Visit to a growers' cooperative that works vegetable glasshouses. They can't find drivers for the weeks between crops and want an autonomous tracked rotary tiller. Their own workshop has hand tools, a drill press and a welder, and must be able to service it. We expect to sell 60 a year.

**Work**
- Leave loosened soil over the machine's own track marks, at least 1.3 m wide.
- Depth to be settable: no deeper than 120 mm for salads, at least 130 mm for tomatoes.
- Till at 2.5 km/h, travel between houses at 5 km/h, and climb 10-degree ramps with the tiller raised.
- Run two hours at full power between stops.

**Ratings agreed**
- 980 N m at the rotor.
- 390 N m at the implement shaft.
- 850 N m at each track's driving wheel.
- 700 kg lifted at the hitch, tiller included.
- 8 kN recovery pull from the front.
- 12 V supply.

**Must fit**
- Their other implements: ISO 730 category 1 hitch (lower pins 22 mm, top pin 19 mm, 683 mm between shoulders, mast 460 mm).
- ISO 500 type 1 shaft: 35 mm, six splines, 540 rpm, clockwise from behind.
- Doors and pipework: at most 1.8 m wide and 1.5 m high. Headlands allow 3.8 m length.
- Trailer: at most 2,000 kg. Mean ground pressure under 30 kPa.

**Surroundings**
Empty houses with vents open, up to 40 °C, dust, wet soil, stones. People may walk in: at tilling speed it must stop on touching someone without crushing them. ISO 4254 applies.

**Money**
Build cost at most €35,000.

**Our means**
We are a general farm-machinery builder. Between our shop and regular suppliers we can get moulded plastics and rubber, forgings, castings in iron, steel and aluminium, machining, gear cutting, pressings, sheet work, tube work, welding, heat treatment, painting, electronics and catalogue hydraulics.

# The design

**What the numbers ask for**

The implement shaft needs 390 N m at 540 rpm, or 22 kW. I choose a 28 kW diesel at 2,400 rpm, which leaves 6 kW for the tracks, fans and losses while tilling.

A battery for two hours would hold 56 kWh. At 0.15 kWh/kg that is about 370 kg, which the machine could carry. At an assumed €300 per kWh it costs about €17,000, half the build cost, so it loses. The houses are empty and vented, but people may walk in, so the air change that the exhaust needs must still be worked out. The fuel tank is 250 x 480 x 200 mm inside. Its outlet lies 30 mm above the floor, so about 20 litres are usable. At 0.3 l/kWh they last 2.4 hours.

**Belts wide enough for wet soil**

The belt lies 1,105 mm on the ground between its idlers. Two 300 mm belts give 0.663 m², so even a 2,000 kg machine stays at 29.6 kPa. Belts of 230 mm would give 38.6 kPa.

The sprocket sits high at the rear, with its axis at 550 mm. An oval track with the motor at idler height would be simpler, but would leave the motor only about 100 mm above the ground.

Each sprocket carries 11 teeth at 90 mm pitch. At 850 N m the belt pulls 850/0.158 = 5.4 kN. In reverse both runs at the front idler pull, 10.8 kN together, so its recoil spring is caged at about 11.5 kN. A screw in series draws the idler back 45 mm to fit a belt.

**Two outputs from one engine**

The tracks must steer and reverse independently while the implement shaft holds its speed. A mechanical gearbox with steering clutches is cheaper to run but turns in jerks. I use a tandem pump, 2 x 21 cm³, with a 16 cm³ motor and 25:1 hub on each track. At 850 N m a motor needs 13.4 MPa of the available 25, before losses. Spring brakes hold it when oil pressure goes.

The implement shaft stays mechanical. A tyre coupling on the pump's through shaft drives a 4.4:1 gearbox with a clutch, giving 545 rpm. The coupling carries 390/4.4 = 89 N m and is rated at 250.

The engine stands between the tracks. Placed ahead of them, its 565 mm would bring the length to 3.9 m.

**Driving the rotor from the middle**

A side case would leave no strip in the centre, but it needs a long cross shaft, and the case runs at one end in untilled soil. A centre gearbox drives two equal half rotors. Their blade toes reach 710 mm each way, and the belts end at 680 mm. Between the halves 120 mm stays uncut, so a 150 mm duckfoot share runs there.

A 17:27 bevel pair and 17-49-30 spur gears reduce 2.80:1, to 193 rpm. A 19-tooth pinion would leave the rotor 5% short of its torque. The gearbox head's foot is recessed for the idler, whose tips would otherwise cut 1 mm into it. The cross shaft carries 390 x 27/17 = 619 N m. Shafts are 42CrMo4 and spur gears case-hardened 16MnCr5. The gearbox head and leg are grey iron, sand-cast round cores: patterns pay at 60 a year, and a welded box would need more machining to hold the bores. The rotor bearings sit behind cassette seals, and the two at the gearbox also have wrap guards against roots.

**Depth and lifting**

In work the hitch floats and two skids set the depth. Three leg holes give 152, 127 or 102 mm below the skids.

To lift 7 kN at the balls, the rods pull 7 x 605/290 = 14.6 kN. On 240 mm arms that is 3.5 kN m. One 70 mm cylinder at 16 MPa gives 61.6 kN. Its lever is 91 mm with the links down and 94 mm at the top, so it gives at least 5.5 kN m.

**Touching a person**

The bumper bar slides back 150 mm on two light springs, and a pressure-sensitive edge opens the safety relay. From 0.85 m/s, 150 mm needs 2.4 m/s² with no delay, and every 50 ms of delay uses 43 mm. Faster travel and reversing rely on the lidar. A tall sensor mast would see further, but the 1.5 m limit leaves only 310 mm above the deck, so the lidar stands on a low pedestal, 116 mm high. That puts its window 16 mm above the valve bank's pressure gauge; from a pedestal 50 mm lower, the gauge and a valve coil would hide part of the rear view. The relay cuts all valve coils: pumps centre, brakes close, the clutch opens and the hitch holds.

**Steel that a farm workshop can mend**

The frame is box section, 60 x 100 x 4 mm in the rails, with laser-cut plates. The body is 2 mm DC01, folded and welded. Moulded panels would look smoother, but their tools would be spread over 60 machines a year, against the cost aim. Folding asks for flat facets and straight bends, which gives the body its shape. Castings go where shapes are round or hollow: wheels, bearing housings, lift arms and lower links. Engine, pumps, motors, valves, blades, cardan shaft and electronics are catalogue items, except for our own driver board.

**Air, wires and hoses**

The radiator draws under the nose through a bulkhead, and the oil cooler has the rear louvres to itself, so neither breathes engine heat. All leads of the body shell part at two plugs on the control box. Looms pass the tray through grommets. The bumper edge's lead follows a flexible strap.

**Assembly and service**

Frame, weights and bumper plungers come first. Engine, pump and implement gearbox follow, then the lift shaft and the subframe with tanks and controls. The finished track units bolt to the frame's flanges. Bumper and shell come next, then lids, links and tiller. The tiller's hitch pins come out by hand, and blades, skids and share unbolt.

**Check against the brief**

The model doesn't have the second lidar, the cardan guard, the barrier and the parking leg asked for below. All of them, and the bearing tools still missing, hold up its release.

- **Size:** met. Width is 1,636 mm over the bumper's buffers, height 1,368 mm, length about 3.4 m with the flap swung up. The limits are 1.8, 1.5 and 3.8 m.
- **Mass:** estimated at 1,600 kg dry; to be weighed against the trailer's 2,000.
- **Ground pressure:** met as a mean, about 24 kPa. It is much higher under the rear idlers with the tiller raised.
- **Tilled strip and depths:** met, at 1,420 mm and 102 to 152 mm. Skids may sink in very loose soil; to be tested.
- **Speed:** 105 rpm gives 6.2 km/h, met. Tilling at 2.5 km/h on the remaining 6 kW is to be tested. Full shaft power and full travel power aren't available together.
- **Ramps:** I estimate that it rears at 16 degrees with 700 kg on the hitch, even with five front weights; to be tested. On 10 degrees that leaves 9.81 x (0.985 x 0.287 - 0.174) = 1.1 m/s² for starting uphill or braking while backing down, so with the tiller raised the controls start it at no more than 0.7 m/s² and take it down nose first.
- **Running time:** met by calculation for fuel, 2.4 hours; the gearbox's heat is still to be worked out.
- **Hitch and shaft sizes, 700 kg lift, 390 N m:** met. Pins are 22 and 19 mm, shoulders 683 mm apart, the mast 460 mm; the six-spline 35 mm shaft turns clockwise from behind. Lifting takes 3.5 of 5.5 kN m, the shaft 22 of 28 kW.
- **Rotor, 980 N m:** met by calculation for torque. With 5% gear losses a 19-tooth spur pinion would give only 390 x 27/17 x 30/19 x 0.95 = 929 N m. The 17-tooth one gives 390 x 27/17 x 30/17 x 0.95 = 1,038 N m, at 193 rpm. That allows for losses up to 10%, which are to be measured. At 5% the gearbox must shed 1.1 kW; whether it can for two hours at 40 °C has to be worked out.
- **Tracks, 850 N m:** met, at 13.4 of 25 MPa before losses. At the 1,300 N m peak in reverse the idler gives way against its spring.
- **Recovery pull, 8 kN:** met by calculation for the loop; its welds and the 12 mm front plate are still to be worked out. The 25 mm loop sees 261 MPa even taken as a simple beam 200 mm long, in S355.
- **12 V:** met, with a 12 V alternator of 120 A.
- **40 °C, dust, wet soil and stones:** to be tested.
- **Work without a driver:** not shown. Satellite antennas, inertial unit, camera and lidar are there to guide it; how it keeps its line where the roof's steel disturbs reception has to be worked out, then tested.
- **Contact stop:** to be tested going forward, delay included. Low down, the tow loop stays 10 mm behind the safety edge at the bumper's 150, even with the edge's 18 mm squashed flat; a loop 40 mm longer would come level with the edge after 138 mm of travel. Missed in reverse, where the raised tiller hides part of the lidar's rear view. A second safety lidar at the implement's rear must cover what the tiller hides, at extra cost. Its mounting, its lead across the hitch and its field while the hitch tips it have to be worked out, and reversing is then to be tested too.
- **ISO 4254:** missed. The cardan shaft has no guard, and there is no barrier before the rotor and no parking leg. These must be added before sale. What has to be worked out is a guard that stands still round the turning shaft and clears the links at every height, the barrier's distance from the blades, and a footing that holds the tiller steady although its rotor turns freely.
- **Service in their workshop:** met for blades, skids and share, which unbolt. Not yet met for the wheels' bearings, which need a press unless each machine brings a bridge, sleeves and a screw for the M16 threads in the axles' ends; these tools aren't in the model yet. At the tightest, with 0.02 mm on the axle and 0.04 mm in the hub, I estimate 20 kN, which takes 0.2 x 20,000 x 0.016 = 64 N m on the screw. Missed for the bearings of gearbox and rotor, which need a press. Screw pullers and press-on sleeves for them must be worked out and supplied, at some cost: the gearbox's cones sit against narrow spacers, and the rotor's ball bearings are tight in both seats.
- **Cost:** not costed; every piece must be priced against the €35,000 before release. The diesel, folded body, plain sections and catalogue units serve it.

design.py (build123d, millimetres) builds the pieces and their assembly, and ends with product, the parts list, where each made piece names the folder of its shop programs. Its other words: bodies: what moves as one, the first standing still; joins: how the copies of a body hold; joints: a tree, each at 0 in the pose drawn; stops: copies that meet at the end of a range; loops: pins that close a linkage; couples: gears, screws, belts and cables; rolls: how it runs on the floor; springs: their two ends; cables: drawn only; order: each copy with the way it comes from, and how far; show: about six seconds of the product at work; along: threaded on before the wire is fixed; slings: cloth or cord fast to two bodies; digs: goes into the ground; carries: the load of its use; yearly: how many are made in a year; spec: the ratings, loads, sizes and flows of such a product; drives: what moves each axis; tools: tool points with their payload. Part 1 of 7:

FILE: design.py
"""Autonomous tracked rotary tiller: a diesel-hydrostatic crawler with a centre-drive tiller on its three-point hitch.

x points to the right, y forward and z up; y = 0 is the plane of the lift shaft. Sizes are in millimetres and degrees.
"""

from functools import cache
from math import acos, atan2, copysign, cos, degrees, dist, hypot, pi, radians, sin, sqrt, tan

from build123d import *

# It stands on firm ground, with its tracks and the tips of its blades on z = 0; at work the hitch lets the tiller down into the soil.

RIGHT, LEFT, AHEAD, BACK, UP, DOWN = (1, 0, 0), (-1, 0, 0), (0, 1, 0), (0, -1, 0), (0, 0, 1), (0, 0, -1)
SIDES = (1, -1)
ON_BASE = (Align.CENTER, Align.CENTER, Align.MIN)


def polar(radius, angle, centre=(0, 0)):
    return centre[0] + radius * cos(radians(angle)), centre[1] + radius * sin(radians(angle))


def bolt_circle(diameter, count, start=0, centre=(0, 0)):
    return [polar(diameter / 2, start + 360 * k / count, centre) for k in range(count)]


def corners(dx, dy, centre=(0, 0)):
    return [(centre[0] + i * dx, centre[1] + j * dy) for i in SIDES for j in SIDES]


def bearing_of(start, end):
    return degrees(atan2(end[1] - start[1], end[0] - start[0]))


def tangent_angles(circles):
    """For circles (x, y, r) in anticlockwise order: the outward normal of the tangent from each to the next."""
    return [bearing_of(a, b) - degrees(acos((a[2] - b[2]) / dist(a[:2], b[:2]))) for a, b in zip(circles, circles[1:] + circles[:1])]


# Standard parts
CLEAR = {3: 3.4, 4: 4.5, 5: 5.5, 6: 6.6, 8: 9, 10: 11, 12: 13.5, 16: 17.5, 20: 22, 24: 26}
PITCH = {3: 0.5, 4: 0.7, 5: 0.8, 6: 1, 8: 1.25, 10: 1.5, 12: 1.75, 16: 2, 20: 2.5, 22: 1.5, 24: 3, 27: 2}
FLATS = {5: 8, 6: 10, 8: 13, 10: 16, 12: 18, 16: 24, 20: 30, 22: 27, 24: 36, 27: 32}
BOLT_HEAD = {5: 3.5, 6: 4, 8: 5.3, 10: 6.4, 12: 7.5, 16: 10, 20: 12.5}
NUT_HEIGHT, THIN_NUT = {12: 10.8, 16: 14.8, 20: 18, 24: 21.5}, {20: 10, 24: 12}
LOCK_RING = {12: 3.6, 16: 4.8, 20: 6}
BUTTON_HEAD = {3: (5.7, 1.65), 4: (7.6, 2.2), 5: (9.5, 2.75), 6: (10.5, 3.3), 8: (14, 4.4)}
WASHER = {6: (6.4, 12, 1.6), 16: (17, 30, 3), 20: (21, 37, 3)}
B6305, B1308, B6310, B32007 = (25, 62, 17), (40, 90, 23), (50, 110, 27), (35, 62, 18)
CUP_SHOULDER_D, CONE_SPACER_D, CAGE_ROOM = 55, 40, 4  # abutments of a 32007: its cage stands out between them, at the cone's small face
KEY = (8, 7, 4)  # DIN 6885 for a 25 mm shaft: width, height, depth in the shaft
SPLINE_D, SPLINE_W, SPLINE_FLOOR = 34.8, 8.6, 12.6  # ISO 500 type 1 PTO: six splines
PTO_SPLINE_L, PTO_GROOVE = 76, (38, 9, 29.4)  # its locking groove: from the end, width, diameter
CIRCLIP = {12: (11.5, 1), 19: (18, 1.2), 22: (21, 1.2), 35: (33, 1.5)}  # DIN 471, by shaft: groove diameter, thickness
SLIP, SPIGOT_PLAY, TIGHT = 0.03, 0.1, 0.03  # on the diameter: a sliding fit, a spigot's play, a taper bearing's interference
SNUG = 0.015  # a ball bearing's interference, k5 and N7; these bearings have C3 play

# Tracks; wheels are (y, z, radius under the belt)
TRACK_X, TRACK_W, LINKS, LINK_PITCH = 530, 300, 40, 90
CARCASS, LUG_H, SHORT_LUG_W, CORD_DEPTH = 24, 26, 180, 12
HORN_X, HORN_H = (22, 40), 26  # guide horns
BELT_Z = CARCASS + LUG_H
SPROCKET_TEETH, SPROCKET_T = 11, 20
SPROCKET = (265, 550, SPROCKET_TEETH * LINK_PITCH / (2 * pi) - CORD_DEPTH)
REAR_IDLER, FRONT_IDLER = (70, BELT_Z + 135, 135), (1175, BELT_Z + 200, 200)
BELT_WHEELS = (REAR_IDLER, FRONT_IDLER, SPROCKET)
BELT_NORMALS = tangent_angles(BELT_WHEELS)
ROLLER_R, ROLLER_YS, ROLLER_SINK = 70, (320, 500, 680, 860), 0.2  # they press into the rubber
CARRIER = polar(SPROCKET[2] - ROLLER_R + ROLLER_SINK, BELT_NORMALS[1], polar(500, BELT_NORMALS[1] - 90, SPROCKET))
FRAME_AXLES = [REAR_IDLER[:2], *((y, BELT_Z + ROLLER_R - ROLLER_SINK) for y in ROLLER_YS), CARRIER]
HUB_HALF, HUB_D, HUB_SEAT, HUB_CORE = 72, 80, 46, 44  # wheel hubs
RIM_HALF, RIM_T, WEB_HALF, TREAD_START = 19, 16, 7, 49
WHEEL_SEAL = (35, B6305[1], 8)
FRAME_HALF, INNER_T, OUTER_T, BEAM_Z = 78, 15, 8, (88, 214)  # the plates are welded 0.3 wider, and the axle bolts draw them in
BEAM_TOP_Y, SPRING_SLOT = (225, 900), 68
MOTOR_PILOT, MOTOR_BOLTS = 136, bolt_circle(160, 8, 22.5)
HUB_PILOT, SPROCKET_BOLTS = 140, bolt_circle(168, 8)
# Tensioner: a caged spring in series with a screw. Turning the rod draws the idler back to fit the belt, or takes up 25 of stretch
STEM, STEM_L, STEM_PLAY, GUIDE_T, GUIDE_L = (70, 70, 6), 230, 1, 6, 180
RECOIL, DRAW_BACK, TENSION_ROD = 20, 45, (24, 500)
FORK_BAR, FORK_BEND = (20, 80), 45
FORK_Y = BEAM_TOP_Y[1] + DRAW_BACK
RECOIL_SPRING = (18, 90, 265)  # wire, outside, fitted length: 11.5 kN, and 17.8 kN at the stop
STEM_CAP_T, BRACKET_T, SPRING_SEAT, SEAT_SPIGOT = 20, 20, (95, 15), (52, 15)
STEM_END = FORK_Y - STEM_L - STEM_CAP_T
SPRING_FRONT = STEM_END - DRAW_BACK - 2 * THIN_NUT[24] - NUT_HEIGHT[24] - SPRING_SEAT[1]
SPRING_BACK = SPRING_FRONT - RECOIL_SPRING[2]
BRACKET_Y = SPRING_BACK - SPRING_SEAT[1] - BRACKET_T
STOP_TUBE = (33.7, 4, RECOIL_SPRING[2] - 2 * SEAT_SPIGOT[1] - RECOIL)
CROSS_YS, CROSS_Z, CROSS_BOLTS = (420, 800), 280, corners(68, 35)


def belt_stations():
    """(y, z, outward angle) on the belt's inner face at every half link; the first lies over a sprocket tooth."""
    runs = []
    for k in (2, 0, 1):
        wheel, following, normal = BELT_WHEELS[k], BELT_WHEELS[(k + 1) % 3], BELT_NORMALS[k]
        wrap = (normal - BELT_NORMALS[k - 1]) % 360
        start, end = polar(wheel[2], normal, wheel), polar(following[2], normal, following)
        runs.append((radians(wrap) * (wheel[2] + CORD_DEPTH), wheel, normal - wrap, wrap))
        runs.append((dist(start, end), start, normal, 0))
    step, stations = sum(run[0] for run in runs) / LINKS / 2, []
    for n in range(2 * LINKS):
        s = (runs[0][0] / 2 + n * step) % (2 * LINKS * step)
        for length, base, normal, wrap in runs:
            if s < length:
                angle = normal + wrap * s / length
                stations.append((*(polar(base[2], angle, base) if wrap else polar(s, normal + 90, base)), angle))
                break
            s -= length
    return stations

# Main frame and subframe
RAIL, RAIL_X, CROSS_TUBE, FLANGE_T = (60, 100, 4), 310, (100, 100, 5), 12
RAIL_Z = CROSS_Z + CROSS_TUBE[1] / 2
RAIL_TOP = RAIL_Z + RAIL[1]
CROSS_HALF = TRACK_X - FRAME_HALF - INNER_T - FLANGE_T
PLATE_T, REAR_PLATE_Y, REAR_PLATE_Z, FRONT_PLATE_Y, FRONT_PLATE_Z = 12, 60, (300, 735), 1520, (250, 560)
RAIL_START, FRAME_W, REAR_PLATE_W = REAR_PLATE_Y + PLATE_T, RAIL_X + RAIL[0] / 2, 360
TOWER_X, TOWER_T, ANCHOR_BOX = 130, 15, (80, 80, 6)
TOWER_HOOK = 100  # its reach behind the lift shaft, where it takes the cylinder's thrust
PAD, PAD_BOLTS = (50, 130, 15), [(0, 48), (0, -48)]
PAD_TOP = RAIL_TOP + PAD[2]
POST, POST_YS, FOOT_T, LONGERON_Z = (40, 40, 3), (140, 680, 1440), 10, 820
BAR_Z, TRAY_Z, TRAY_T, TRAY_Y = LONGERON_Z + 1.5 * POST[1], LONGERON_Z + 2 * POST[1], 3, (22, 700)
TRAY_TOP = TRAY_Z + TRAY_T
GROMMET_D, GROMMETS = 50, [(-245, 345), (60, 345), (245, 345)]
VENT, VENTS = (250, 78), [(s * 455, 77) for s in SIDES]  # under the pods: warm air leaves here, and a hand reaches the lamps' screws
BATTERY, BATTERY_AT, BATTERY_TRAY, STRAP_BOLTS = (260, 170, 200), (385, 1090), (530, 183, 8), [(165, 0), (-165, 0)]
POLES, ISOLATOR_AT, ISOLATOR_BOLTS = [(100, 55), (-100, 55)], (230, -25), [(0, 30), (0, -30)]
WEIGHTS, WEIGHT_T, WEIGHT_TOP, WEIGHT_BOLTS = 5, 30, 520, [(160, 380), (-160, 380)]  # front weights, against the raised tiller
WEIGHT_HOLE, WEIGHT_GRIP, WEIGHT_DRAFT = 24, (120, 34), 2
RADIATOR, RADIATOR_Z, RADIATOR_BOLTS, FAN_D, FAN_X = (560, 500, 60), 810, corners(268, 200), 385, 30
BULKHEAD_Y, BULKHEAD_GAP = POST_YS[2] - POST[0] / 2 - TRAY_T, 3

# Bumper: the bar is pinned to two sprung plungers, and gives way at either end or at both
BUMPER_TUBE, BUMPER_L, BUMPER_AT = (30, 30, 3), 1580, (1760, 485)
BUMPER_CAP_T, BUMPER_BUFFER, BUFFER_BASE_T, BUFFER_STUD = 8, (32, 17), 3, (8, 16)
SAFETY_EDGE, EDGE_BOLT_XS = (18, 24), (765, 560, -560, -765)
UPRIGHT, UPRIGHT_X, UPRIGHT_CHAMFER = (70, 130, 8), 535, (22, 32)  # they guard the fronts of the tracks
PLUNGER_X, PLUNGER_D, PLUNGER_HOLE = 255, 25, 25.5
BUMPER_TRAVEL, PLUNGER_L, SET_COLLAR, PLUNGER_GUIDE_T = 150, 490, (25.05, 40, 16), 8  # it stops within this travel from 0.85 m/s
BUMPER_SPRING = (2.5, 32, 235)  # wire, outside, fitted length: 57 N, and 158 N at the stop
PLUNGER_GUIDE_Y = FRONT_PLATE_Y - SET_COLLAR[2] - BUMPER_SPRING[2]
BUMPER_PIN, BUMPER_PIN_Y, PLUNGER_NOSE = 12, 1722, 13
BUMPER_LUG_T, BUMPER_GAP, BUMPER_SLOT = 4, 26, 24
BUMPER_STRAP, STRAP_TOP, STRAP_BEND, BUMPER_BOLT_XS = (4, 160), 590, 85, (50, -50)
TOW_BAR, TOW_HALF, TOW_REACH, TOW_BEND, TOW_Z = 25, 100, 70, 55, 285  # it stays behind the safety edge at the end of the bumper's travel

# Power train
SHAFT_Z, ENGINE_Y, ENGINE_FEET_Y, MOUNT_H = 550, 740, (860, 1220), 45
BELL_D, BELL_BOLTS = 356, bolt_circle(333.4, 8, 22.5)  # SAE 5 flywheel housing
PUMP_PILOT, PUMP_BOLTS = 101.6, [(73, 0), (-73, 0)]  # SAE B pump flange
PUMP_FACE, PUMP_FLANGE, PUMP_L, STUB_D = ENGINE_Y - PLATE_T, 13, 330, 25
PTO_D, PTO_FLANGE, PTO_BOLTS, PTO_FRONT, PTO_RATIO = 200, 13, bolt_circle(232, 6), 270, 4.4
COUPLING_D, COUPLING_HUB, COUPLING_L, COUPLING_Y = 187, 100, 116, (PUMP_FACE - PUMP_L + PTO_FRONT) / 2  # tyre coupling F70
COUPLING_SCREWS = [(0, 48), (0, -48)]
PUMP_FOOT, PUMP_BELLY, PUMP_FOOT_BOLTS = (8, 100), 70, [(25, 90), (-25, 90)]  # on a fifth mount; shims under the mounts line the shafts up, and aren't drawn
SIDE_UNIT_Y, SIDE_UNIT_Z, SIDE_UNIT_BOLTS, ENGINE_SIDE = 1010, 860, [(70, 0), (-70, 0)], 110

# Three-point hitch, ISO 730 category 1; points are (y, z)
LOWER_PIN, TOP_PIN, PIN_PLAY, PIN_SPAN, MAST_H = 22, 19, 0.4, 683, 460
EYE_GAP, TOP_GAP, LUG_REACH = 36, 46, REAR_PLATE_Y
IMPLEMENT_LUG_T, COTTER_D = 15, 4
LINK_PIVOT, LINK_L, LINK_ANGLE = (0, 420), 605, 174
ROD_X, ROD_ON_LINK, BALL_X = 240, 290, PIN_SPAN / 2 + EYE_GAP / 2
PIVOT_X = 130  # puts the lift rod's pin on the line between the link's balls
LINK_EYE, ROD_EYE, BALL_SEAT_D, ROD_PIN_HOLE = (78, 30), (50, EYE_GAP - 1), 50, 19.5  # diameter and width of the bosses
LINK_SECTIONS = [(25, 0, 20, 46), (70, 8, 20, 48), (150, 55, 23, 56), (230, 102, 23, 66), (ROD_ON_LINK, ROD_X - PIVOT_X, 22, 72),
                 (350, 118, 23, 66), (440, 170, 23, 56), (535, 222, 20, 48), (LINK_L - 25, BALL_X - PIVOT_X, 20, 46)]  # along, outward, thickness, depth
LOWER_BALL = polar(LINK_L, LINK_ANGLE, LINK_PIVOT)
TOP_ANCHOR, MAST_PIN = (-40, 775), (LOWER_BALL[0] - 40, LOWER_BALL[1] + MAST_H)
LIFT_SHAFT, ARM_L, ARM_ANGLE = (0, 880), 240, 168
LIFT_RANGE, LIFT_AT_WORK = (-33, 46), -14
ARM_EYE, ROD_FOOT = polar(ARM_L, ARM_ANGLE, LIFT_SHAFT), polar(ROD_ON_LINK, LINK_ANGLE, LINK_PIVOT)
LIFT_D, LIFT_BUSH_D, LIFT_SPIGOT, ARM_HUB = 60, 68, 80, (80, 50)
LIFT_SPLINES, LIFT_RELIEF = 28, 18  # the arms sit on involute splines: teeth, and the length of the relief for the hob
RELIEF_FILLET, ARM_RECESS = 2, (56, 2)  # a recess in the hub leads it on, and clears the fillet at the shaft's shoulder
LIFT_BEARING_X, LIFT_BEARING_L = TOWER_X - 10, 40
LIFT_BEARING_BOLTS = [polar(52, angle) for angle in (20, 160, 200, 340)]  # clear of the hook's throat
HUB_X = LIFT_BEARING_X + LIFT_BEARING_L + 0.5
LIFT_END = HUB_X + ARM_HUB[1] - 0.3  # the end washer clamps the hub, and meets the shaft before it dishes
ARM_X = HUB_X + ARM_HUB[1] / 2
ARM_SPLAY = ROD_X - ARM_X
ARM_SECTIONS = [(20, 0, 36, 58), (60, 4, 35, 52), (120, 28, 34, 44), (180, 51, 28, 36), (ARM_L - 10, ARM_SPLAY, 25, 32)]
ARM_BOSSES = [(0, 0, *ARM_HUB), (ARM_L, ARM_SPLAY, *ROD_EYE)]  # along, outward, diameter, width
LINK_BOSSES = [(0, 0, *LINK_EYE), (ROD_ON_LINK, ROD_X - PIVOT_X, ROD_EYE[0], EYE_GAP - 3), (LINK_L, BALL_X - PIVOT_X, *LINK_EYE)]
CRANK_L, CRANK_ANGLE, CYLINDER_X, CYLINDER_BASE = 120, -82, -80, (520, 790)
CRANK_PIN = polar(CRANK_L, CRANK_ANGLE, LIFT_SHAFT)
CYLINDER_BORE, CYLINDER_ROD, CYLINDER_L = 70, 35, dist(CRANK_PIN, CYLINDER_BASE)
STROKE = [dist(polar(CRANK_L, CRANK_ANGLE - angle, LIFT_SHAFT), CYLINDER_BASE) - CYLINDER_L for angle in LIFT_RANGE]
CLEVIS_BAR, CLEVIS_DEPTH, CLEVIS_BEND, SLEEVE = (8, 40), 80, 16, (32, 17.5, 170)
SLEEVE_THREAD = 60
ROD_L, TOP_LINK_L, TOP_SLEEVE = dist(ARM_EYE, ROD_FOOT), dist(TOP_ANCHOR, MAST_PIN), (40, 21, 385)
BALL_R, STAY_GAP, STAY_LUG, STAY_LUG_T = 20, 25, (390, 190), 18  # the shackle's pin: along the link, and outward from its pivot
STAY_X = REAR_PLATE_W - PLATE_T - STAY_GAP / 2
STAY_L = hypot(STAY_LUG[0], PIVOT_X + STAY_LUG[1] - STAY_X)
CHAIN, CHAIN_LINKS, STAY_RING = (10, 30, 14), 3, (12, 24, 24)  # wire, inside length, inside width
SHACKLE, SHACKLE_EYE, STAY_THREAD = (12, 46, 22), (34, 14), 16
CHAIN_PITCH = CHAIN[1] + 0.5  # the links bed into each other
CHAIN_START = STAY_L - SHACKLE[1] - CHAIN[1] - (CHAIN_LINKS - 1) * CHAIN_PITCH
BUCKLE, BUCKLE_START, BUCKLE_NUT, STAY_SHANK = (130, 40), 70, (28, 24), 120  # an open turnbuckle: length and width; its ends' diameter and length
TOMMY_BAR, SLEEVE_WINGS, STUD_HOLE = (10, 140), (72, 8, 36), 20.25

# Cardan shaft
TILLING_DEPTH = 144
FRONT_CROSS, REAR_CROSS = (-155, SHAFT_Z), (-670, 447.5 + TILLING_DEPTH)
CARDAN_L, TRUNNION_D, YOKE_EARS, YOKE_THROAT = dist(FRONT_CROSS, REAR_CROSS), 27, (33, 46), 56
YOKE_SOCKET = 64  # where a splined shaft ends in its yoke
YOKE_L, CARDAN_CLOSES = 74, 90  # it closes far enough for a yoke to leave its spline with the tiller hitched
YOKE_BOLT_AT = (PTO_GROOVE[2] / 2 + 5.1, 28, YOKE_SOCKET + PTO_GROOVE[0])

# Tiller frame; points are (y, z), with z from the surface of the soil that it works
HITCH_HOLE, MAST_HOLE = ((y, z - TILLING_DEPTH) for y, z in (LOWER_BALL, MAST_PIN))
TILLER_HALF, END_T, TILLER_BEAM, TILLER_Z = 750, 8, (60, 50, 4), 320
INSIDE_HALF, BEAM_YS = TILLER_HALF - END_T, (-1260, -780)
TILLER_TOP, TILLER_FRONT, TILLER_BACK = TILLER_Z + TILLER_BEAM[1] / 2, BEAM_YS[1] + TILLER_BEAM[0] / 2, BEAM_YS[0] - TILLER_BEAM[0] / 2
HOOD_X, HOOD_T, HOOD_Z, HOOD_CREST = 140, 3, 369, (-1140, -890)
SIDE_BOLTS = [(y, 262) for y in (-1135, -1005, -875)]
LEG_T, LEG_X, LEG_W, LEG_KNEE, LEG_TOP, LEG_BOLT_XS = 20, 320, 60, 490, 805, (215, 285)
BEAM_SLEEVE_D = 25  # the headstock's bolts clamp through sleeves in the beam
HOOD_BOLT_Y, HOOD_BOLT_XS = BEAM_YS[0] + 13, (HOOD_X + 70, INSIDE_HALF - 70)
REFLECTOR, REFLECTOR_AT = (22, 66, 4), (-785, 320)
SKID_T, SKID_W, SKID_HALF, SKID_Z = 6, 60, 135, 8
SKID_LEG, SKID_LEG_Y, SKID_HOLE_ZS = (10, 40), 100, (125, 150, 175)  # by these holes it tills 150, 125 or 100 deep
SHARE_BAR, SHARE_Y, SHARE_BOLT_ZS = (20, 80), -800, (265, 190)  # the share breaks the strip under the gearbox
SWEEP, SWEEP_TIP, SWEEP_BOLTS = (150, 140, 8), (-625, -142), [(0, -92), (0, -120)]
SWEEP_RAKE, SWEEP_SPREAD, SWEEP_BEVEL = 20, 35, 25  # degrees
BRACE_T, BRACE_TOP, BRACE_FOOT = 10, (-778, 772), (-1000, 578)

# Rotor and gears
ROTOR_Y, ROTOR_Z, ROTOR_TUBE, FLANGE_D, ROTOR_FLANGE_T, FLANGE_XS = -1020, 85, (76.1, 6), 250, 10, (160, 380, 600)
ROTOR_END, DRIVE_BOLTS, HOUSING_BOLTS = 690, bolt_circle(112, 6, 15), bolt_circle(120, 4, 45)
BLADE_T, BLADE_W, BLADE_TIP, BLADE_REACH, BLADE_BEND, BLADE_BOLTS = 6, 70, 218, 100, 20, [(17, 104), (52, 90)]
BLADE_EDGE, BLADE_TOE_EDGE = (125, 185), 64  # the ground stretches of the leg and the toe
BLADE_HOLE = 12.3  # the bolts' plain shanks carry the blade in shear
BLADE_BEVEL, FLANGE_STAGGER = 28, 20  # degrees
SPUR_M, PINION_TEETH, IDLER_TEETH, WHEEL_TEETH, GEAR_W, BACKLASH = 5, 17, 49, 30, 44, 0.3
BEVEL_M, BEVEL_TEETH, BEVEL_FACE = 6, (17, 27), 25
SPLINE_M, SPLINE_PLAY, CROSS_SPLINES, GEAR_SPLINES, HUB_SPLINES = 2, 0.12, 21, 28, 22  # involute splines: module, play and teeth
HUB_SEAT_END, HUB_SPLINE_X, HUB_PILOT_D, HUB_PILOT_L = 88, 110, 140, 3  # a hub centres on the shaft's seat, and the rotor on the hub's rim
HUB_SEAL, HUB_SEAL_X, ROTOR_SEAL, WRAP_GUARD = (45, 2.5), 80, (70, 110, 12), (136, 21, 4)  # the drain screw's head passes the guard
IDLER_Z = ROTOR_Z + SPUR_M * (IDLER_TEETH + WHEEL_TEETH) / 2
INPUT_Z = IDLER_Z + SPUR_M * (IDLER_TEETH + PINION_TEETH) / 2

# Gearbox; its castings have their origin on the joint face, above the rotor's axis
SPLIT_Z, HEAD_TOP, HEAD_FLANGE_T, LEG_FLANGE_T, DRAFT = TILLER_TOP + 15, 538, 10, 15, 1.2
BASE, BASE_CORNER, BASE_BOLTS = (110, 160), 35, corners(95, 108) + corners(62, 145)
BASE_DOWELS, DOWEL_SLOT = [(84, 133), (84, -133)], (10, 8)  # the second dowel stands in a slot of the head
HEAD_OUT, HEAD_CORNER, HEAD_WALL, HEAD_SEAT, HEAD_PADS = (86, 110), 44, 10, (88, 112), (108, 150, 84)  # the pads at the sides, the front and the back
HEAD_NECK_Z, NECK_CORNER = 148, 62  # above this the corners thicken for the cover's bolts
COVER_BOLTS, CAP_D, CAP_BORE, CAP_BOLTS = corners(62, 87), 106, 72, bolt_circle(88, 4, 45)
INPUT_BORE, INPUT_BOLTS, INPUT_BEARINGS, INPUT_NOSE, INPUT_END = 116, bolt_circle(134, 6, 30), (100, 150), 185, 286
LEG_HALF, LEG_POCKET, LEG_SEAT, PIN_SEAT, CARRIER_PILOT, CARRIER_BOLTS = 50, 28, 41, 44, 100, bolt_circle(154, 6, 30)  # the lowest screw drains the oil
LEG_ROOM, LEG_WALL, CARRIER_NOSE = SPUR_M * (IDLER_TEETH / 2 + 1) + 6, 13, (126, 45)
SEAT_DEPTH, CAP_SEAT_D, INPUT_SEAT_D, PLUG_SEAT_D, CARRIER_SEAT_D, PIN_SEAT_D = 9, 112, 154, 70, 180, 82  # spot faces
PLUG_THREAD, LEVEL_PLUG_Z, FILLER_AT, HUB_SHOULDER = 22, 432, (-52, -55), 141
PIN_D, PIN_HEAD, PIN_TIP, KEEPER_R = 45, (80, 6), 38, 31  # two screws hold the idler pin's head on its seat
PIN_SEAL, PIN_SEAL_X, SEAL_GROOVE = (40, 2.5), 35, (2, 3.3)  # O-ring, and a groove's depth and width
SEAL_LEAD = (2.5, 18)  # the lead-in of its bore: length and degrees
SHIM_T, SPACER_D, BEVEL_HUB_D = 2, 43, 60  # shims and spacers are faced to suit: 0.05 of end float, and the bevels' contact
PINION_BACK, WHEEL_BACK = INPUT_BEARINGS[0] - SHIM_T, HEAD_SEAT[0] - 16 - SHIM_T

# Flap
FLAP_HINGE, FLAP_KNEE, FLAP_EDGE, FLAP_T, FLAP_ROLL = (BEAM_YS[0], 272), (-1387, 135), (-1488, 90), 3, 400
HINGE_TUBE, EDGE_TUBE, HINGE_ROD_D, RIB_T, FLAP_RANGE = (26.9, 2.3), (21.3, 2.6), 20, 4, (-28, 30)  # the rod bears in the ribs
FLAP_HALF, HINGE_WASHER = INSIDE_HALF - 1 - RIB_T, (CLEAR[12], 28, 5)
SPRING_ROD_X, SPRING_FOOT, TRUNNION, SPRING_ROD_D, SPRING_ROD_L, EYE_TOP = 582, (-1398, 172), (-1345, 350), 16, 300, 35
SPRING_SPAN, TRUNNION_R, SMALL_LUG_T, FOOT_GAP = dist(SPRING_FOOT, TRUNNION), 15, 6, 31
EYE_SLEEVE = (12.2, 16)  # clamped between the flap's lugs
MAIN_SPRING, BUFFER_SPRING = (2.8, 28, round(SPRING_SPAN - TRUNNION_R - 3 - EYE_TOP, 1)), (1.5, 24, 75)  # wire, outside, fitted length

# Body: the sizes are those of the inner faces of its sheets
SKIN, SKIN_BEND = 2, 3
BODY_X, DECK_X, BAY_X, POD_X = 635, 585, 305, 605
DECK_Z, WAIST_Z, SKIRT_Z, POD_Z = 1188, 1088, 838, (935, 1148)
POD_Y, CHAMFER_Y, CORNER_Y, BAY_Y, RIDGE_Y, BROW_Y, NOSE_Y = -20, 18, 110, 110, 880, 1530, 1590
BONNET_SLOPE, SHOULDER_SLOPE = 0.2, (DECK_Z - WAIST_Z) / (BODY_X - DECK_X)
NOSE_LOW_X, NOSE_LOW_Z, CHIN_X, CHIN = 615, 700, 585, (1548, 640)
BROW_Z, NOSE_TOP_Z = DECK_Z - BONNET_SLOPE * (BROW_Y - RIDGE_Y), WAIST_Z - BONNET_SLOPE * (NOSE_Y - RIDGE_Y)
SILL_Z = 740
SILL = [(270, 858), (720, SILL_Z), (NOSE_Y, SILL_Z)]  # the side's lower edge over the track; the ledge runs along its level stretch
LEDGE, LEDGE_W, LEDGE_FALL, LEDGE_LAP = SILL[1:], 60, 32, 16
LID_H, REAR_LID, FRONT_LID, LID_LAND = 16, (465, 300), (500, 305), 38  # half width and half length
REAR_LID_Y, FRONT_LID_RUN = 515, 335
POCKET, POCKET_AT, POCKET_DEPTH = (350, 140), (328, 818), 40  # in the nose, for the head lamps
HEAD_LAMP, HEAD_LAMP_X, TAIL_LAMP, TAIL_LAMP_AT = (280, 118, 36), 355, (234, 78, 22), (446, 1066)
CAMERA, CAMERA_Z, DISPLAY, DISPLAY_AT = (70, 70, 40), 882, (400, 185, 12), (365, 980)
BEACON_AT, WHIP_AT, SATELLITE_AT, SATELLITE = (-495, 130), (350, 130), (440, 848), (110, 50, 14)
SENSOR, SENSOR_Y, SENSOR_LEAD, PEDESTAL = (170, 100, 62), 162, 20, (150, 84, 116)  # its windows look over the valve bank's gauge
LOUVRE_W = 14
LOUVRES = [(250, [(x, z) for x in (-150, 140) for z in range(935, 1000, 20)]), (250, [(140, z) for z in range(1015, 1080, 20)]), (50, [(-255, z) for z in range(1015, 1130, 20)])]
VALVE_AT, VALVE_BOLTS, COUPLER_AT, COUPLER_XS = (-120, 1110), [(0, 40), (0, -40)], (310, 20, 655), (-18, 18)
VALVE_BLOCKS = [((-57, 16), (-70, 88), (0, 78)), ((8, 72), (-98, 76), (0, 88)), ((-24, 66), (64, 122), (8, 70))]  # the hitch's section, the auxiliary one and the inlet
VALVE_COIL, VALVE_COILS, COIL_Z, COIL_PLUG = (42, 48), [(-57, 66, 180), (-36, 94, 135), (-2, 122, 90), (66, 102, 0)], 42, (26, 52)  # root, and the way that it points
VALVE_PORTS, PORT_TOP, HOSE_RISE = [(40, -40), (40, -80)], 101, 20
GAUGE, GAUGE_PORT, RELIEF_AT, NEEDLE_AT = (50, 28), (50, 122, 52), (26, 50), (42, 18)
FLOW_BLOCK, FLOW_BLOCK_AT, FLOW_BOLTS = (66, 56, 36), (72, 36, 54), [(22, 0), (-22, 0)]
HOSE_END, HOSE_CLIP = (40, 55), (14, 22, 36)  # an elbow's height and reach
HOSE_LOOPS = [[(50, -33, 1118), (160, -30, 1072), (255, -30, 1062), (300, -48, 985), (322, -40, 860)], [(55, -33, 1080), (160, -15, 1048), (240, -15, 1020), (275, -40, 960), (288, -40, 850)]]
STOPS_AT, SONAR_AT = {1: (750, 980), -1: (1490, 845)}, (575, 810)
GRILLE, GRILLE_SLOT, GRILLE_SLOTS = (370, 54), (36, 14), 16  # in the chin
CLIP_X, CLIP_H = 610, 20
CLIP_SPOTS = [(598, 190), (CLIP_X, 1100), (CLIP_X, 1490)]  # screws in the shoulders hold the clips of the shell's leads
BAY_GROMMET, RETURN_GROMMET = (60, 1135), (205, 1120)

# What stands on the tray
TANK, TANK_AT, TANK_FOOT, NECK_AT, OUTLET_AT = (250, 480, 200), (465, 410), (220, 40, 10), (-80, -100), (-125, -85, 30)
TANK_BOSS, TANK_PORT, DRAIN_AT, SENDER_AT = (27, 40, 18), 24, (-90, 0), (40, 0)  # bosses M27 x 2
RETURN_AT = (120, 100)  # along and up the inner wall: under the oil, and away from the outlet
NECK, NECK_COLLAR, FITTING_H, TAIL_L = (50, 3, 94), 58, 40, 30  # the necks pass the rear lid
COOLER, COOLER_Y, COOLER_BOLTS = (560, 70, 255), 195, [(240, 0), (-240, 0)]
MANIFOLD_AT, FILTER_AT, UNIT_BOLTS = (-165, 345), (165, 345), [(30, 0), (-30, 0)]
FILTER_PORTS = [(FILTER_AT[0], FILTER_AT[1] + 17 * s) for s in SIDES]
BOX, BOX_Y, BOX_FEET, BOBBIN_H, BOX_LIP = (500, 270, 130), 545, corners(215, 105), 20, 22
BOX_Z = TRAY_TOP + BOBBIN_H + SKIN
GLAND_Z, GLAND_SPOTS = 70, [(-225, -1), (-60, -1), (60, -1), (225, -1), (100, 1), (225, 1)]  # x, and the rear or the front wall
SOCKET, SOCKET_SPOTS, HARNESS_PLUG = (70, 43, 25), [(0, -1), (-30, 1)], (60, 43, 45)  # all leads of the shell part here, under the rear lid
BOARD, BOARD_AT, BOARD_HOLES, STANDOFF_H = (160, 100, 1.6), (-105, -45), corners(75, 45), 10
SUPPLY_PLUG, SENSOR_PLUG, CAN_PLUG, COIL_PLUGS, PLUG_H = (-72, 30), (-64, 39), (68, 30), [(-64 + 11.2 * k, -40) for k in range(12)], 8
BOX_UNITS = {  # size and place on the floor of the control box
    "Computer": ((170, 110, 55), (105, 62)), "Safety relay": ((110, 45, 85), (-135, 92)), "Receiver": ((90, 60, 30), (-30, 85)),
    "Fuse box": ((100, 50, 45), (50, -50)), "Converter": ((70, 45, 25), (150, -50)), "Standby battery": ((110, 40, 95), (-135, 42))}


def outline(*points):
    """A face on XY through points (x, y). A third number rounds that corner; a negative one chamfers it."""
    spots, runs = [Vector(p[0], p[1]) for p in points], []
    for k, (p, spot) in enumerate(zip(points, spots)):
        size = p[2] if len(p) > 2 else 0
        a, b = (spots[k - 1] - spot).normalized(), (spots[(k + 1) % len(spots)] - spot).normalized()
        half = radians(a.get_angle(b)) / 2
        if size > 0:
            runs.append([spot + a * (size / tan(half)), spot + (a + b).normalized() * (size / sin(half) - size), spot + b * (size / tan(half))])
        else:
            runs.append([spot - a * size, spot - b * size] if size else [spot])
    edges = []
    for run, following in zip(runs, runs[1:] + runs[:1]):
        if len(run) > 1:
            edges.append(Edge.make_three_point_arc(*run) if len(run) == 3 else Edge.make_line(*run))
        if (run[-1] - following[0]).length > 1e-6:
            edges.append(Edge.make_line(run[-1], following[0]))
    face = Face(Wire(edges))
    return face if face.normal_at().Z > 0 else -face


def section(*points):
    """The half section (r, z) of a turned piece."""
    return Plane.XZ * outline(*points)


def ring_section(bore, outside, start, end, edge=0.5):
    return section((bore / 2, start, -edge), (outside / 2, start, -edge), (outside / 2, end, -edge), (bore / 2, end, -edge))


def hull(*circles):
    """The face inside a string drawn anticlockwise round circles (x, y, r); r = 0 gives a corner."""
    normals, edges = tangent_angles(circles), []
    for k, (circle, following) in enumerate(zip(circles, circles[1:] + circles[:1])):
        wrap = (normals[k] - normals[k - 1]) % 360
        if circle[2]:
            edges.append(Edge.make_three_point_arc(*(polar(circle[2], normals[k - 1] + wrap * f, circle) for f in (0, 0.5, 1))))
        edges.append(Edge.make_line(polar(circle[2], normals[k], circle), polar(following[2], normals[k], following)))
    return Face(Wire(edges))


def strip(thickness, radius, *points):
    """The section of a strip that follows a centre line, bent to an inside radius."""
    left, right = [], []
    for k, p in enumerate(points):
        before = bearing_of(points[k - 1], p) if k else bearing_of(p, points[1])
        turn = (bearing_of(p, points[k + 1]) - before + 180) % 360 - 180 if k < len(points) - 1 else 0
        for edge, side in ((left, 1), (right, -1)):
            spot = polar(side * thickness / 2 / cos(radians(turn / 2)), before + turn / 2 + 90, p)
            edge.append((*spot, radius + thickness * (turn * side < 0) if turn else 0))
    return outline(*left, *right[::-1])


def folded(thickness, radius, *facets, gap=0.1):
    """Sheet metal on the outside of flat facets, each listed anticlockwise from outside.

    A facet is folded from the first earlier one that shares an edge with it; free edges stand back by gap for a weld.
    """
    rims = [[Vector(p) for p in facet] for facet in facets]
    normals = [sum((a.cross(b) for a, b in zip(rim, rim[1:] + rim[:1])), Vector()).normalized() for rim in rims]
    sides = {(facet[k], facet[(k + 1) % len(facet)]): (n, k) for n, facet in enumerate(facets) for k in range(len(facet))}
    folds = [min((*sides[b, a], n, k) for (a, b), (m, k) in sides.items() if m == n and (b, a) in sides) for n in range(1, len(facets))]
    setback = {}
    for parent, i, child, k in folds:
        setback[parent, i] = setback[child, k] = radius * tan(radians(normals[parent].get_angle(normals[child])) / 2)
    trimmed = []
    for n, rim in enumerate(rims):
        inward = [normals[n].cross(b - a).normalized() for a, b in zip(rim, rim[1:] + rim[:1])]
        trimmed.append([])
        for k, corner in enumerate(rim):
            a, b, lean = setback.get((n, (k - 1) % len(rim)), gap), setback.get((n, k), gap), inward[k - 1].dot(inward[k])
            trimmed[n].append(corner + (inward[k - 1] * (a - b * lean) + inward[k] * (b - a * lean)) / (1 - lean * lean))
    solids = [Solid.extrude(Face(Wire.make_polygon(rim)), normal * thickness) for rim, normal in zip(trimmed, normals)]
    for parent, i, child, k in folds:
        start, end = trimmed[parent][i], trimmed[parent][(i + 1) % len(rims[parent])]
        along, out = (end - start).normalized(), normals[parent]
        first = start + along * (max(0, (trimmed[child][(k + 1) % len(rims[child])] - start).dot(along)) + thickness)
        last = end + along * (min(0, (trimmed[child][k] - end).dot(along)) - thickness)
        edge = Face(Wire.make_polygon([first, last, last + out * thickness, first + out * thickness]))
        solids.append(Solid.revolve(edge, out.get_angle(normals[child]), Axis(first - out * radius, along)))
    return solids[0].fuse(*solids[1:], tol=1e-4).clean()


def pierce(diameter, *points):
    """Round holes in the open sketch."""
    with Locations(*points):
        Circle(diameter / 2, mode=Mode.SUBTRACT)


def drill(diameter, depth, plane, *points):
    """Flat-ended holes that go into the open part against the plane's normal."""
    with Locations(*(plane.location * Pos(*p) for p in points or [(0, 0)])):
        Cylinder(diameter / 2, depth, align=(Align.CENTER, Align.CENTER, Align.MAX), mode=Mode.SUBTRACT)


def tap(size, depth, plane, *points):
    """Blind tapped holes, with the tap drill's deeper hole and point."""
    core = round(size - PITCH[size], 1) / 2
    floor = depth + 2 * PITCH[size]
    hole = Solid.revolve(section((0, 0), (size / 2, 0), (size / 2, -depth), (core, -depth), (core, -floor), (0, -floor - 0.6 * core)), 360, Axis.Z)
    with Locations(*(plane.location * Pos(*p) for p in points or [(0, 0)])):
        add(hole, mode=Mode.SUBTRACT)


def block(x, y, z, edge=0, mode=Mode.ADD):
    """A box between the limits x, y and z in the open part, with its upright edges rounded."""
    plan = outline((x[0], y[0], edge), (x[1], y[0], edge), (x[1], y[1], edge), (x[0], y[1], edge))
    extrude(Pos(0, 0, z[0]) * plan, amount=z[1] - z[0], dir=UP, mode=mode)


def boss(diameter, length, start, way=UP, mode=Mode.ADD):
    """A cylinder in the open part."""
    with Locations(at(*start, way)):
        Cylinder(diameter / 2, length, align=ON_BASE, mode=mode)


def keyway(start, end):
    """The keyway of a hub on a unit's shaft end, toward +x in the open part."""
    width, height, seat = KEY
    block((0, STUB_D / 2 + height - seat + 0.3), (-width / 2, width / 2), (start, end), mode=Mode.SUBTRACT)


def seal_groove(shaft, middle):
    """An O-ring's groove in a shaft along z, in the open part."""
    depth, width = SEAL_GROOVE
    revolve(ring_section(shaft - 2 * depth, 2 * shaft, middle - width / 2, middle + width / 2, 0), Axis.Z, mode=Mode.SUBTRACT)


def groove(shaft, start, radius=None):
    """The corners of a circlip's groove in a half section, going up z."""
    floor, end = CIRCLIP[shaft][0] / 2, start + CIRCLIP[shaft][1] + 0.1
    return [(radius or shaft / 2, start), (floor, start), (floor, end), (radius or shaft / 2, end)]


def locking_groove(middle):
    """The groove of a PTO shaft along z, in the open part."""
    _, width, floor = PTO_GROOVE
    revolve(ring_section(floor, 2 * SPLINE_D, middle - width / 2, middle + width / 2, 0), Axis.Z, mode=Mode.SUBTRACT)


def splined(play=0, outside=SPLINE_D):
    """The section of a six-spline PTO shaft."""
    half, tip = SPLINE_W / 2 + play, outside / 2 + play
    floor, edges = SPLINE_FLOOR + play, []
    for k in range(6):
        flank = [Vector(*p).rotate(Axis.Z, 60 * k) for p in (
            polar(floor / cos(pi / 6), -30), (floor, -half), (sqrt(tip**2 - half**2), -half), (tip, 0),
            (sqrt(tip**2 - half**2), half), (floor, half), polar(floor / cos(pi / 6), 30))]
        edges += [Edge.make_line(*flank[0:2]), Edge.make_line(*flank[1:3]), Edge.make_three_point_arc(*flank[2:5]), Edge.make_line(*flank[4:6]), Edge.make_line(*flank[5:7])]
    return Face(Wire(edges))


def at(x=0, y=0, z=0, way=UP, ref=None):
    """A place whose z axis points along way and whose x axis along ref."""
    return Location(Plane((x, y, z), x_dir=ref or (AHEAD if abs(Vector(way).X) > 0.9 else RIGHT), z_dir=way))


def facing(x=0, y=0, z=0, way=UP):
    return Plane(at(x, y, z, way))


def lengthwise(x, thickness):
    """Places for a right and a left plate drawn in (y, z), with their inner faces at x and -x."""
    return [at(x, way=RIGHT), at(-x - thickness, way=RIGHT)]


def spread(places, points, z=0, over=False):
    """Each of points (x, y) at height z on each of places; over turns it upside down."""
    return [place * Pos(*p, z) * Rot(180 * over, 0, 0) for place in places for p in points]


def along(places, z, over=False):
    return spread(places, [(0, 0)], z, over)


def both_ends(places, z):
    return [place * Rot(180 * k, 0, 0) * Pos(0, 0, z) for place in places for k in (0, 1)]


# Standard parts


def hexagon(size, start, end):
    """A chamfered hexagon for a thread size, as the first feature of the open part."""
    flat = FLATS[size] / 2
    edge = flat * (1 / cos(pi / 6) - 1)
    extrude(Pos(0, 0, start) * outline(*bolt_circle(2 * (flat + edge), 6)), amount=end - start, dir=UP)
    revolve(section((0, start), (flat + edge + 0.2, start), (flat + edge + 0.2, end - 0.8 * edge), (flat - 0.2, end), (0, end)), Axis.Z, mode=Mode.INTERSECT)


def shank(size, length):
    revolve(section((0, 0), (size / 2, 0), (size / 2, -length, -min(0.6, size / 8)), (0, -length)), Axis.Z)


@cache
def make_bolt(size, length):
    with BuildPart() as bolt:
        hexagon(size, 0, BOLT_HEAD[size])
        shank(size, length)
    return bolt.part


@cache
def make_cap_screw(size, length):
    head = {8: 13, 10: 16}[size] / 2
    with BuildPart() as screw:
        revolve(section((0, 0), (head, 0), (head, size, -0.8), (0, size)), Axis.Z)
        extrude(Pos(0, 0, size) * outline(*bolt_circle((size - 2) / cos(pi / 6), 6)), amount=0.55 * size, dir=DOWN, mode=Mode.SUBTRACT)
        shank(size, length)
    return screw.part


@cache
def make_button_screw(size, length):
    head, height = BUTTON_HEAD[size]
    with BuildPart() as screw:
        revolve(section((0, 0), (head / 2, 0), (head / 2, 0.3 * height), (0.39 * size, height), (0, height)), Axis.Z)
        extrude(Pos(0, 0, height) * outline(*bolt_circle(0.72 * size, 6)), amount=0.6 * height, dir=DOWN, mode=Mode.SUBTRACT)
        shank(size, length)
    return screw.part


def make_set_screw(size, length):
    with BuildPart() as screw:
        shank(size, length)
        extrude(outline(*bolt_circle(size / 2 / cos(pi / 6), 6)), amount=0.58 * size, dir=DOWN, mode=Mode.SUBTRACT)
    return screw.part


def collar_top():
    return facing(0, -SET_COLLAR[1] / 2, SET_COLLAR[2] / 2, BACK)


def make_set_collar():
    with BuildPart() as collar:
        add(make_ring(*SET_COLLAR))
        drill(8, SET_COLLAR[1] / 2, collar_top())
    return collar.part


def make_circlip(shaft):
    floor, thickness = CIRCLIP[shaft]
    with BuildPart() as clip:
        with BuildSketch():
            with Locations((-0.5, 0)):
                Circle(0.59 * shaft + 0.6)
            pierce(floor, (0, 0))
            with Locations((shaft / 2, 0)):
                Rectangle(shaft / 2, 2, mode=Mode.SUBTRACT)
        extrude(amount=thickness)
    return clip.part


@cache
def make_nut(size, height=None, locking=False):
    height = height or NUT_HEIGHT[size]
    with BuildPart() as nut:
        hexagon(size, 0, height)
        if locking:
            boss(0.9 * FLATS[size], LOCK_RING[size], (0, 0, height))
        boss(size, 2 * height, (0, 0, 0), mode=Mode.SUBTRACT)
    return nut.part


@cache
def make_ring(bore, outside, width, edge=0.5):
    """A washer, collar, spacer, bush or lip seal."""
    with BuildPart() as ring:
        revolve(ring_section(bore, outside, 0, width, edge), Axis.Z)
    return ring.part


@cache
def make_rod(diameter, length):
    with BuildPart() as rod:
        shank(diameter, length)
    return rod.part


def make_o_ring(bore, cord):
    with BuildPart() as ring:
        Torus((bore + cord) / 2, cord / 2)
    return ring.part


def make_dowel(diameter, length):
    with BuildPart() as dowel:
        revolve(section((0, 0), (diameter / 2, 0, -0.8), (diameter / 2, length, -0.8), (0, length)), Axis.Z)
    return dowel.part


def make_inner_ring(bore, outside, width):
    return make_ring(bore, bore + 0.32 * (outside - bore), width, 0.6)


def make_outer_ring(bore, outside, width):
    return make_ring(bore + 0.32 * (outside - bore) + 0.1, outside, width, 0.6)


def make_spring(wire, outside, length):
    with BuildPart() as spring:
        with BuildSketch():
            Circle(outside / 2)
            pierce(outside - 2 * wire, (0, 0))
        extrude(amount=length)
    return spring.part


def make_tube(outside, wall, length):
    with BuildPart() as tube:
        with BuildSketch():
            Circle(outside / 2)
            pierce(outside - 2 * wall, (0, 0))
        extrude(amount=length)
    return tube.part


def make_box_section(width, height, wall, length):
    with BuildPart() as tube:
        with BuildSketch():
            RectangleRounded(width, height, 1.5 * wall)
            RectangleRounded(width - 2 * wall, height - 2 * wall, 0.5 * wall, mode=Mode.SUBTRACT)
        extrude(amount=length)
    return tube.part


def make_plate(width, height, thickness, hole=0, points=((0, 0),), corner=4):
    """A small rectangular plate with holes of one size."""
    with BuildPart() as plate:
        with BuildSketch():
            RectangleRounded(width, height, corner)
            if hole:
                pierce(hole, *points)
        extrude(amount=thickness)
    return plate.part


# Tracks


def make_track():
    stations = [Location((y, z), angle) for y, z, angle in belt_stations()]
    lug = outline((CARCASS - 4, -20), (BELT_Z, -9), (BELT_Z, 9), (CARCASS - 4, 20))
    horn = outline((4, -19), (4, 19), (-HORN_H, 9), (-HORN_H, -9))
    window = outline((-8, -23), (CARCASS + 4, -23), (CARCASS + 4, 23), (-8, 23))
    with BuildPart() as track:
        with BuildSketch():
            add(hull(*((y, z, r + CARCASS) for y, z, r in BELT_WHEELS)))
            add(hull(*BELT_WHEELS), mode=Mode.SUBTRACT)
            add([place * lug for place in stations[1::4]])
        extrude(amount=TRACK_W / 2, both=True)
        extrude([Pos(0, 0, -SHORT_LUG_W / 2) * place * lug for place in stations[3::4]], amount=SHORT_LUG_W, dir=UP)
        extrude([Pos(0, 0, z) * place * horn for place in stations[1::2] for z in (HORN_X[0], -HORN_X[1])], amount=HORN_X[1] - HORN_X[0], dir=UP)
        extrude([Pos(0, 0, -12) * place * window for place in stations[::2]], amount=24, dir=UP, mode=Mode.SUBTRACT)
    return track.part


def make_sprocket():
    """The belt lies on the circle between the teeth."""
    root = SPROCKET[2]
    tooth = outline((root - 8, -22), (root + 21, -8, 4), (root + 21, 8, 4), (root - 8, 22))
    with BuildPart() as sprocket:
        with BuildSketch() as plan:
            Circle(root)
            add([Rot(0, 0, 360 * k / SPROCKET_TEETH) * tooth for k in range(SPROCKET_TEETH)])
            fillet([corner for corner in plan.vertices() if abs(hypot(corner.X, corner.Y) - root) < 0.01], 5)
            pierce(HUB_PILOT + 0.3, (0, 0))
            pierce(CLEAR[10], *SPROCKET_BOLTS)
        extrude(amount=SPROCKET_T)
    return sprocket.part


def hub_bore():
    """The bearing seats of a track wheel, in the open part."""
    seat = (B6305[1] - SNUG) / 2
    half = [(seat + 1, HUB_HALF), (seat, HUB_HALF - 1), (seat, HUB_SEAT), (HUB_CORE / 2, HUB_SEAT)]
    revolve(section((0, HUB_HALF), *half, *((r, -z) for r, z in half[::-1]), (0, -HUB_HALF)), Axis.Z, mode=Mode.SUBTRACT)

def idler_windows(radius):
    """The diameter and centres of the holes in an idler's web."""
    middle = (radius - RIM_T + HUB_D / 2) / 2
    return 2 * round(0.27 * (radius - RIM_T - HUB_D / 2)), bolt_circle(2 * middle, 6, 30)


def idler_section(radius, stock=0):
    """With stock, the section as cast, drafted from the middle plane."""
    half = [(HUB_D / 2, HUB_HALF + stock), (HUB_D / 2 + 3, WEB_HALF, 6), (radius - RIM_T - 1, WEB_HALF, 5), (radius - RIM_T + 1, RIM_HALF), (radius + stock, RIM_HALF)]
    crown = [(radius + stock + 0.6, 0)] if stock else []
    return section((0, HUB_HALF + stock), *half, *crown, *((p[0], -p[1], *p[2:]) for p in half[::-1]), (0, -HUB_HALF - stock))


def make_idler(radius, stock=0):
    size, centres = idler_windows(radius)
    with BuildPart() as idler:
        revolve(idler_section(radius, stock), Axis.Z)
        with Locations(*centres):
            add(Solid.revolve(section((0, -9), (size / 2 + 0.4, -9), (size / 2, 0), (size / 2 + 0.4, 9), (0, 9)), 360, Axis.Z), mode=Mode.SUBTRACT)
        if not stock:
            hub_bore()
    return idler.part


def make_roller(stock=0):
    """A spool that runs outside the guide horns; with stock, as cast on its side."""
    radius, end = ROLLER_R + stock, HUB_HALF + 2 * stock
    half = [(radius, end, 0 if stock else -2), (radius, TREAD_START), (HUB_D / 2, HORN_X[1] + 1, 4)]
    with BuildPart() as roller:
        revolve(section((0, end), *half, *((p[0], -p[1], *p[2:]) for p in half[::-1]), (0, -end)), Axis.Z)
        if stock:
            roof = [(80, HUB_HALF + stock), (0, end), (-80, HUB_HALF + stock)]
            extrude(section(*roof, *((x, -z) for x, z in roof[::-1])), amount=80, both=True, mode=Mode.INTERSECT)
        else:
            hub_bore()
    return roller.part


def make_wheel_axle():
    end, seat = FRAME_HALF, (B6305[0] + SNUG) / 2
    with BuildPart() as axle:
        revolve(section((0, -end), (seat, -end, -1), (seat, -HUB_SEAT), (16, -HUB_SEAT, -0.5), (16, HUB_SEAT, -0.5), (seat, HUB_SEAT), (seat, end, -1), (0, end)), Axis.Z)
        tap(16, 36, facing(z=end))
        tap(16, 36, facing(z=-end, way=DOWN))
    return axle.part


def carrier_post(foot):
    """The corners of the upright that holds the carrier roller, from front to back."""
    y, z = CARRIER
    return [(y + 45, foot, 15), (y + 28, z + 28, 24), (y - 28, z + 28, 24), (y - 45, foot, 15)]


def make_inner_track_plate():
    low, top = BEAM_Z
    with BuildPart() as plate:
        with BuildSketch():
            add(outline((30, 150, 20), (230, low, 40), (905, low, 20), (935, top - 10, 10), (BEAM_TOP_Y[1], top - OUTER_T, 6), (BEAM_TOP_Y[1], 345, 10), *carrier_post(345),
                        (430, 345, 40), (SPROCKET[0] + 100, SPROCKET[1] + 100, 90), (SPROCKET[0] - 100, SPROCKET[1] + 100, 90), (130, 300, 60), (30, 220, 20)))
            pierce(MOTOR_PILOT + 0.3, SPROCKET[:2])
            pierce(CLEAR[10], *((SPROCKET[0] + y, SPROCKET[1] + z) for y, z in MOTOR_BOLTS))
            pierce(CLEAR[16], *FRAME_AXLES)
            pierce(12, *((middle + y, CROSS_Z + z) for middle in CROSS_YS for y, z in CROSS_BOLTS))
        extrude(amount=INNER_T)
    return plate.part


def make_outer_track_plate():
    low, top = BEAM_Z
    with BuildPart() as plate:
        with BuildSketch():
            add(outline((30, 150, 20), (230, low, 40), (905, low, 20), (935, top - 14, 10), (BEAM_TOP_Y[1] - 20, top - 2), *carrier_post(top - 2),
                        (500, top - 2, 10), (480, 290, 20), (330, 415, 20), (260, 415, 20), (190, 240, 30), (30, 220, 20)))
            pierce(CLEAR[16], *FRAME_AXLES)
        extrude(amount=OUTER_T)
    return plate.part


def make_track_beam_top():
    """The recoil spring lies in its slot."""
    with BuildPart() as plate:
        block((-FRAME_HALF, FRAME_HALF), BEAM_TOP_Y, (0, OUTER_T), 4)
        block((-SPRING_SLOT / 2, SPRING_SLOT / 2), (BRACKET_Y + BRACKET_T - 4, SPRING_FRONT + 2 * SPRING_SEAT[1]), (0, OUTER_T), 4, Mode.SUBTRACT)
    return plate.part


def make_tensioner_guide():
    """A channel that stands over the fork's stem on the track beam."""
    foot = STEM[0] / 2 + STEM_PLAY
    side = foot + GUIDE_T / 2
    with BuildPart() as guide:
        extrude(strip(GUIDE_T, 1.5 * GUIDE_T, (side, -foot), (side, side), (-side, side), (-side, -foot)), amount=GUIDE_L, dir=UP)
    return guide.part


def make_spring_seat():
    """z = 0 is the face that the spring bears on."""
    bore, rim, spigot = TENSION_ROD[0] / 2 + 0.5, SPRING_SEAT[0] / 2, SEAT_SPIGOT[0] / 2
    with BuildPart() as seat:
        revolve(section((bore, -SPRING_SEAT[1], -0.5), (rim, -SPRING_SEAT[1], -1), (rim, 0, -1), (spigot, 0), (spigot, SEAT_SPIGOT[1], -2), (bore, SEAT_SPIGOT[1], -0.5)), Axis.Z)
    return seat.part


def make_idler_fork():
    """Flat bar bent to a U; the axle is at the origin."""
    thickness, width = FORK_BAR
    side, back = FRAME_HALF + thickness / 2, FORK_Y + thickness / 2 - FRONT_IDLER[0]
    with BuildPart() as fork:
        extrude(strip(thickness, FORK_BEND - thickness / 2, (side, 35), (side, back), (-side, back), (-side, 35)), amount=width / 2, both=True)
        boss(CLEAR[16], 4 * side, (-2 * side, 0, 0), RIGHT, Mode.SUBTRACT)
    return fork.part


def make_track_motor():
    """The case: z = 0 is the flange's seat, and the hub turns on the spindle."""
    with BuildPart() as motor:
        revolve(section((0, -105), (58, -105, -6), (58, -INNER_T), (MOTOR_PILOT / 2, -INNER_T, -1), (MOTOR_PILOT / 2, 0), (92, 0), (92, 16), (55, 16), (55, 110), (0, 110)), Axis.Z)
        block((-35, 35), (-30, 30), (-130, -105), 6)
        drill(10, 16, facing(z=16), *MOTOR_BOLTS)
    return motor.part


def make_track_motor_hub():
    seat = FRAME_HALF - SPROCKET_T / 2
    with BuildPart() as hub:
        revolve(section((55.1, 17), (72, 17), (72, seat - 16), (96, seat - 16), (96, seat), (HUB_PILOT / 2, seat), (HUB_PILOT / 2, 128, -8), (0, 128), (0, 110.1), (55.1, 110.1)), Axis.Z)
        drill(10, 16, facing(z=seat), *SPROCKET_BOLTS)
    return hub.part
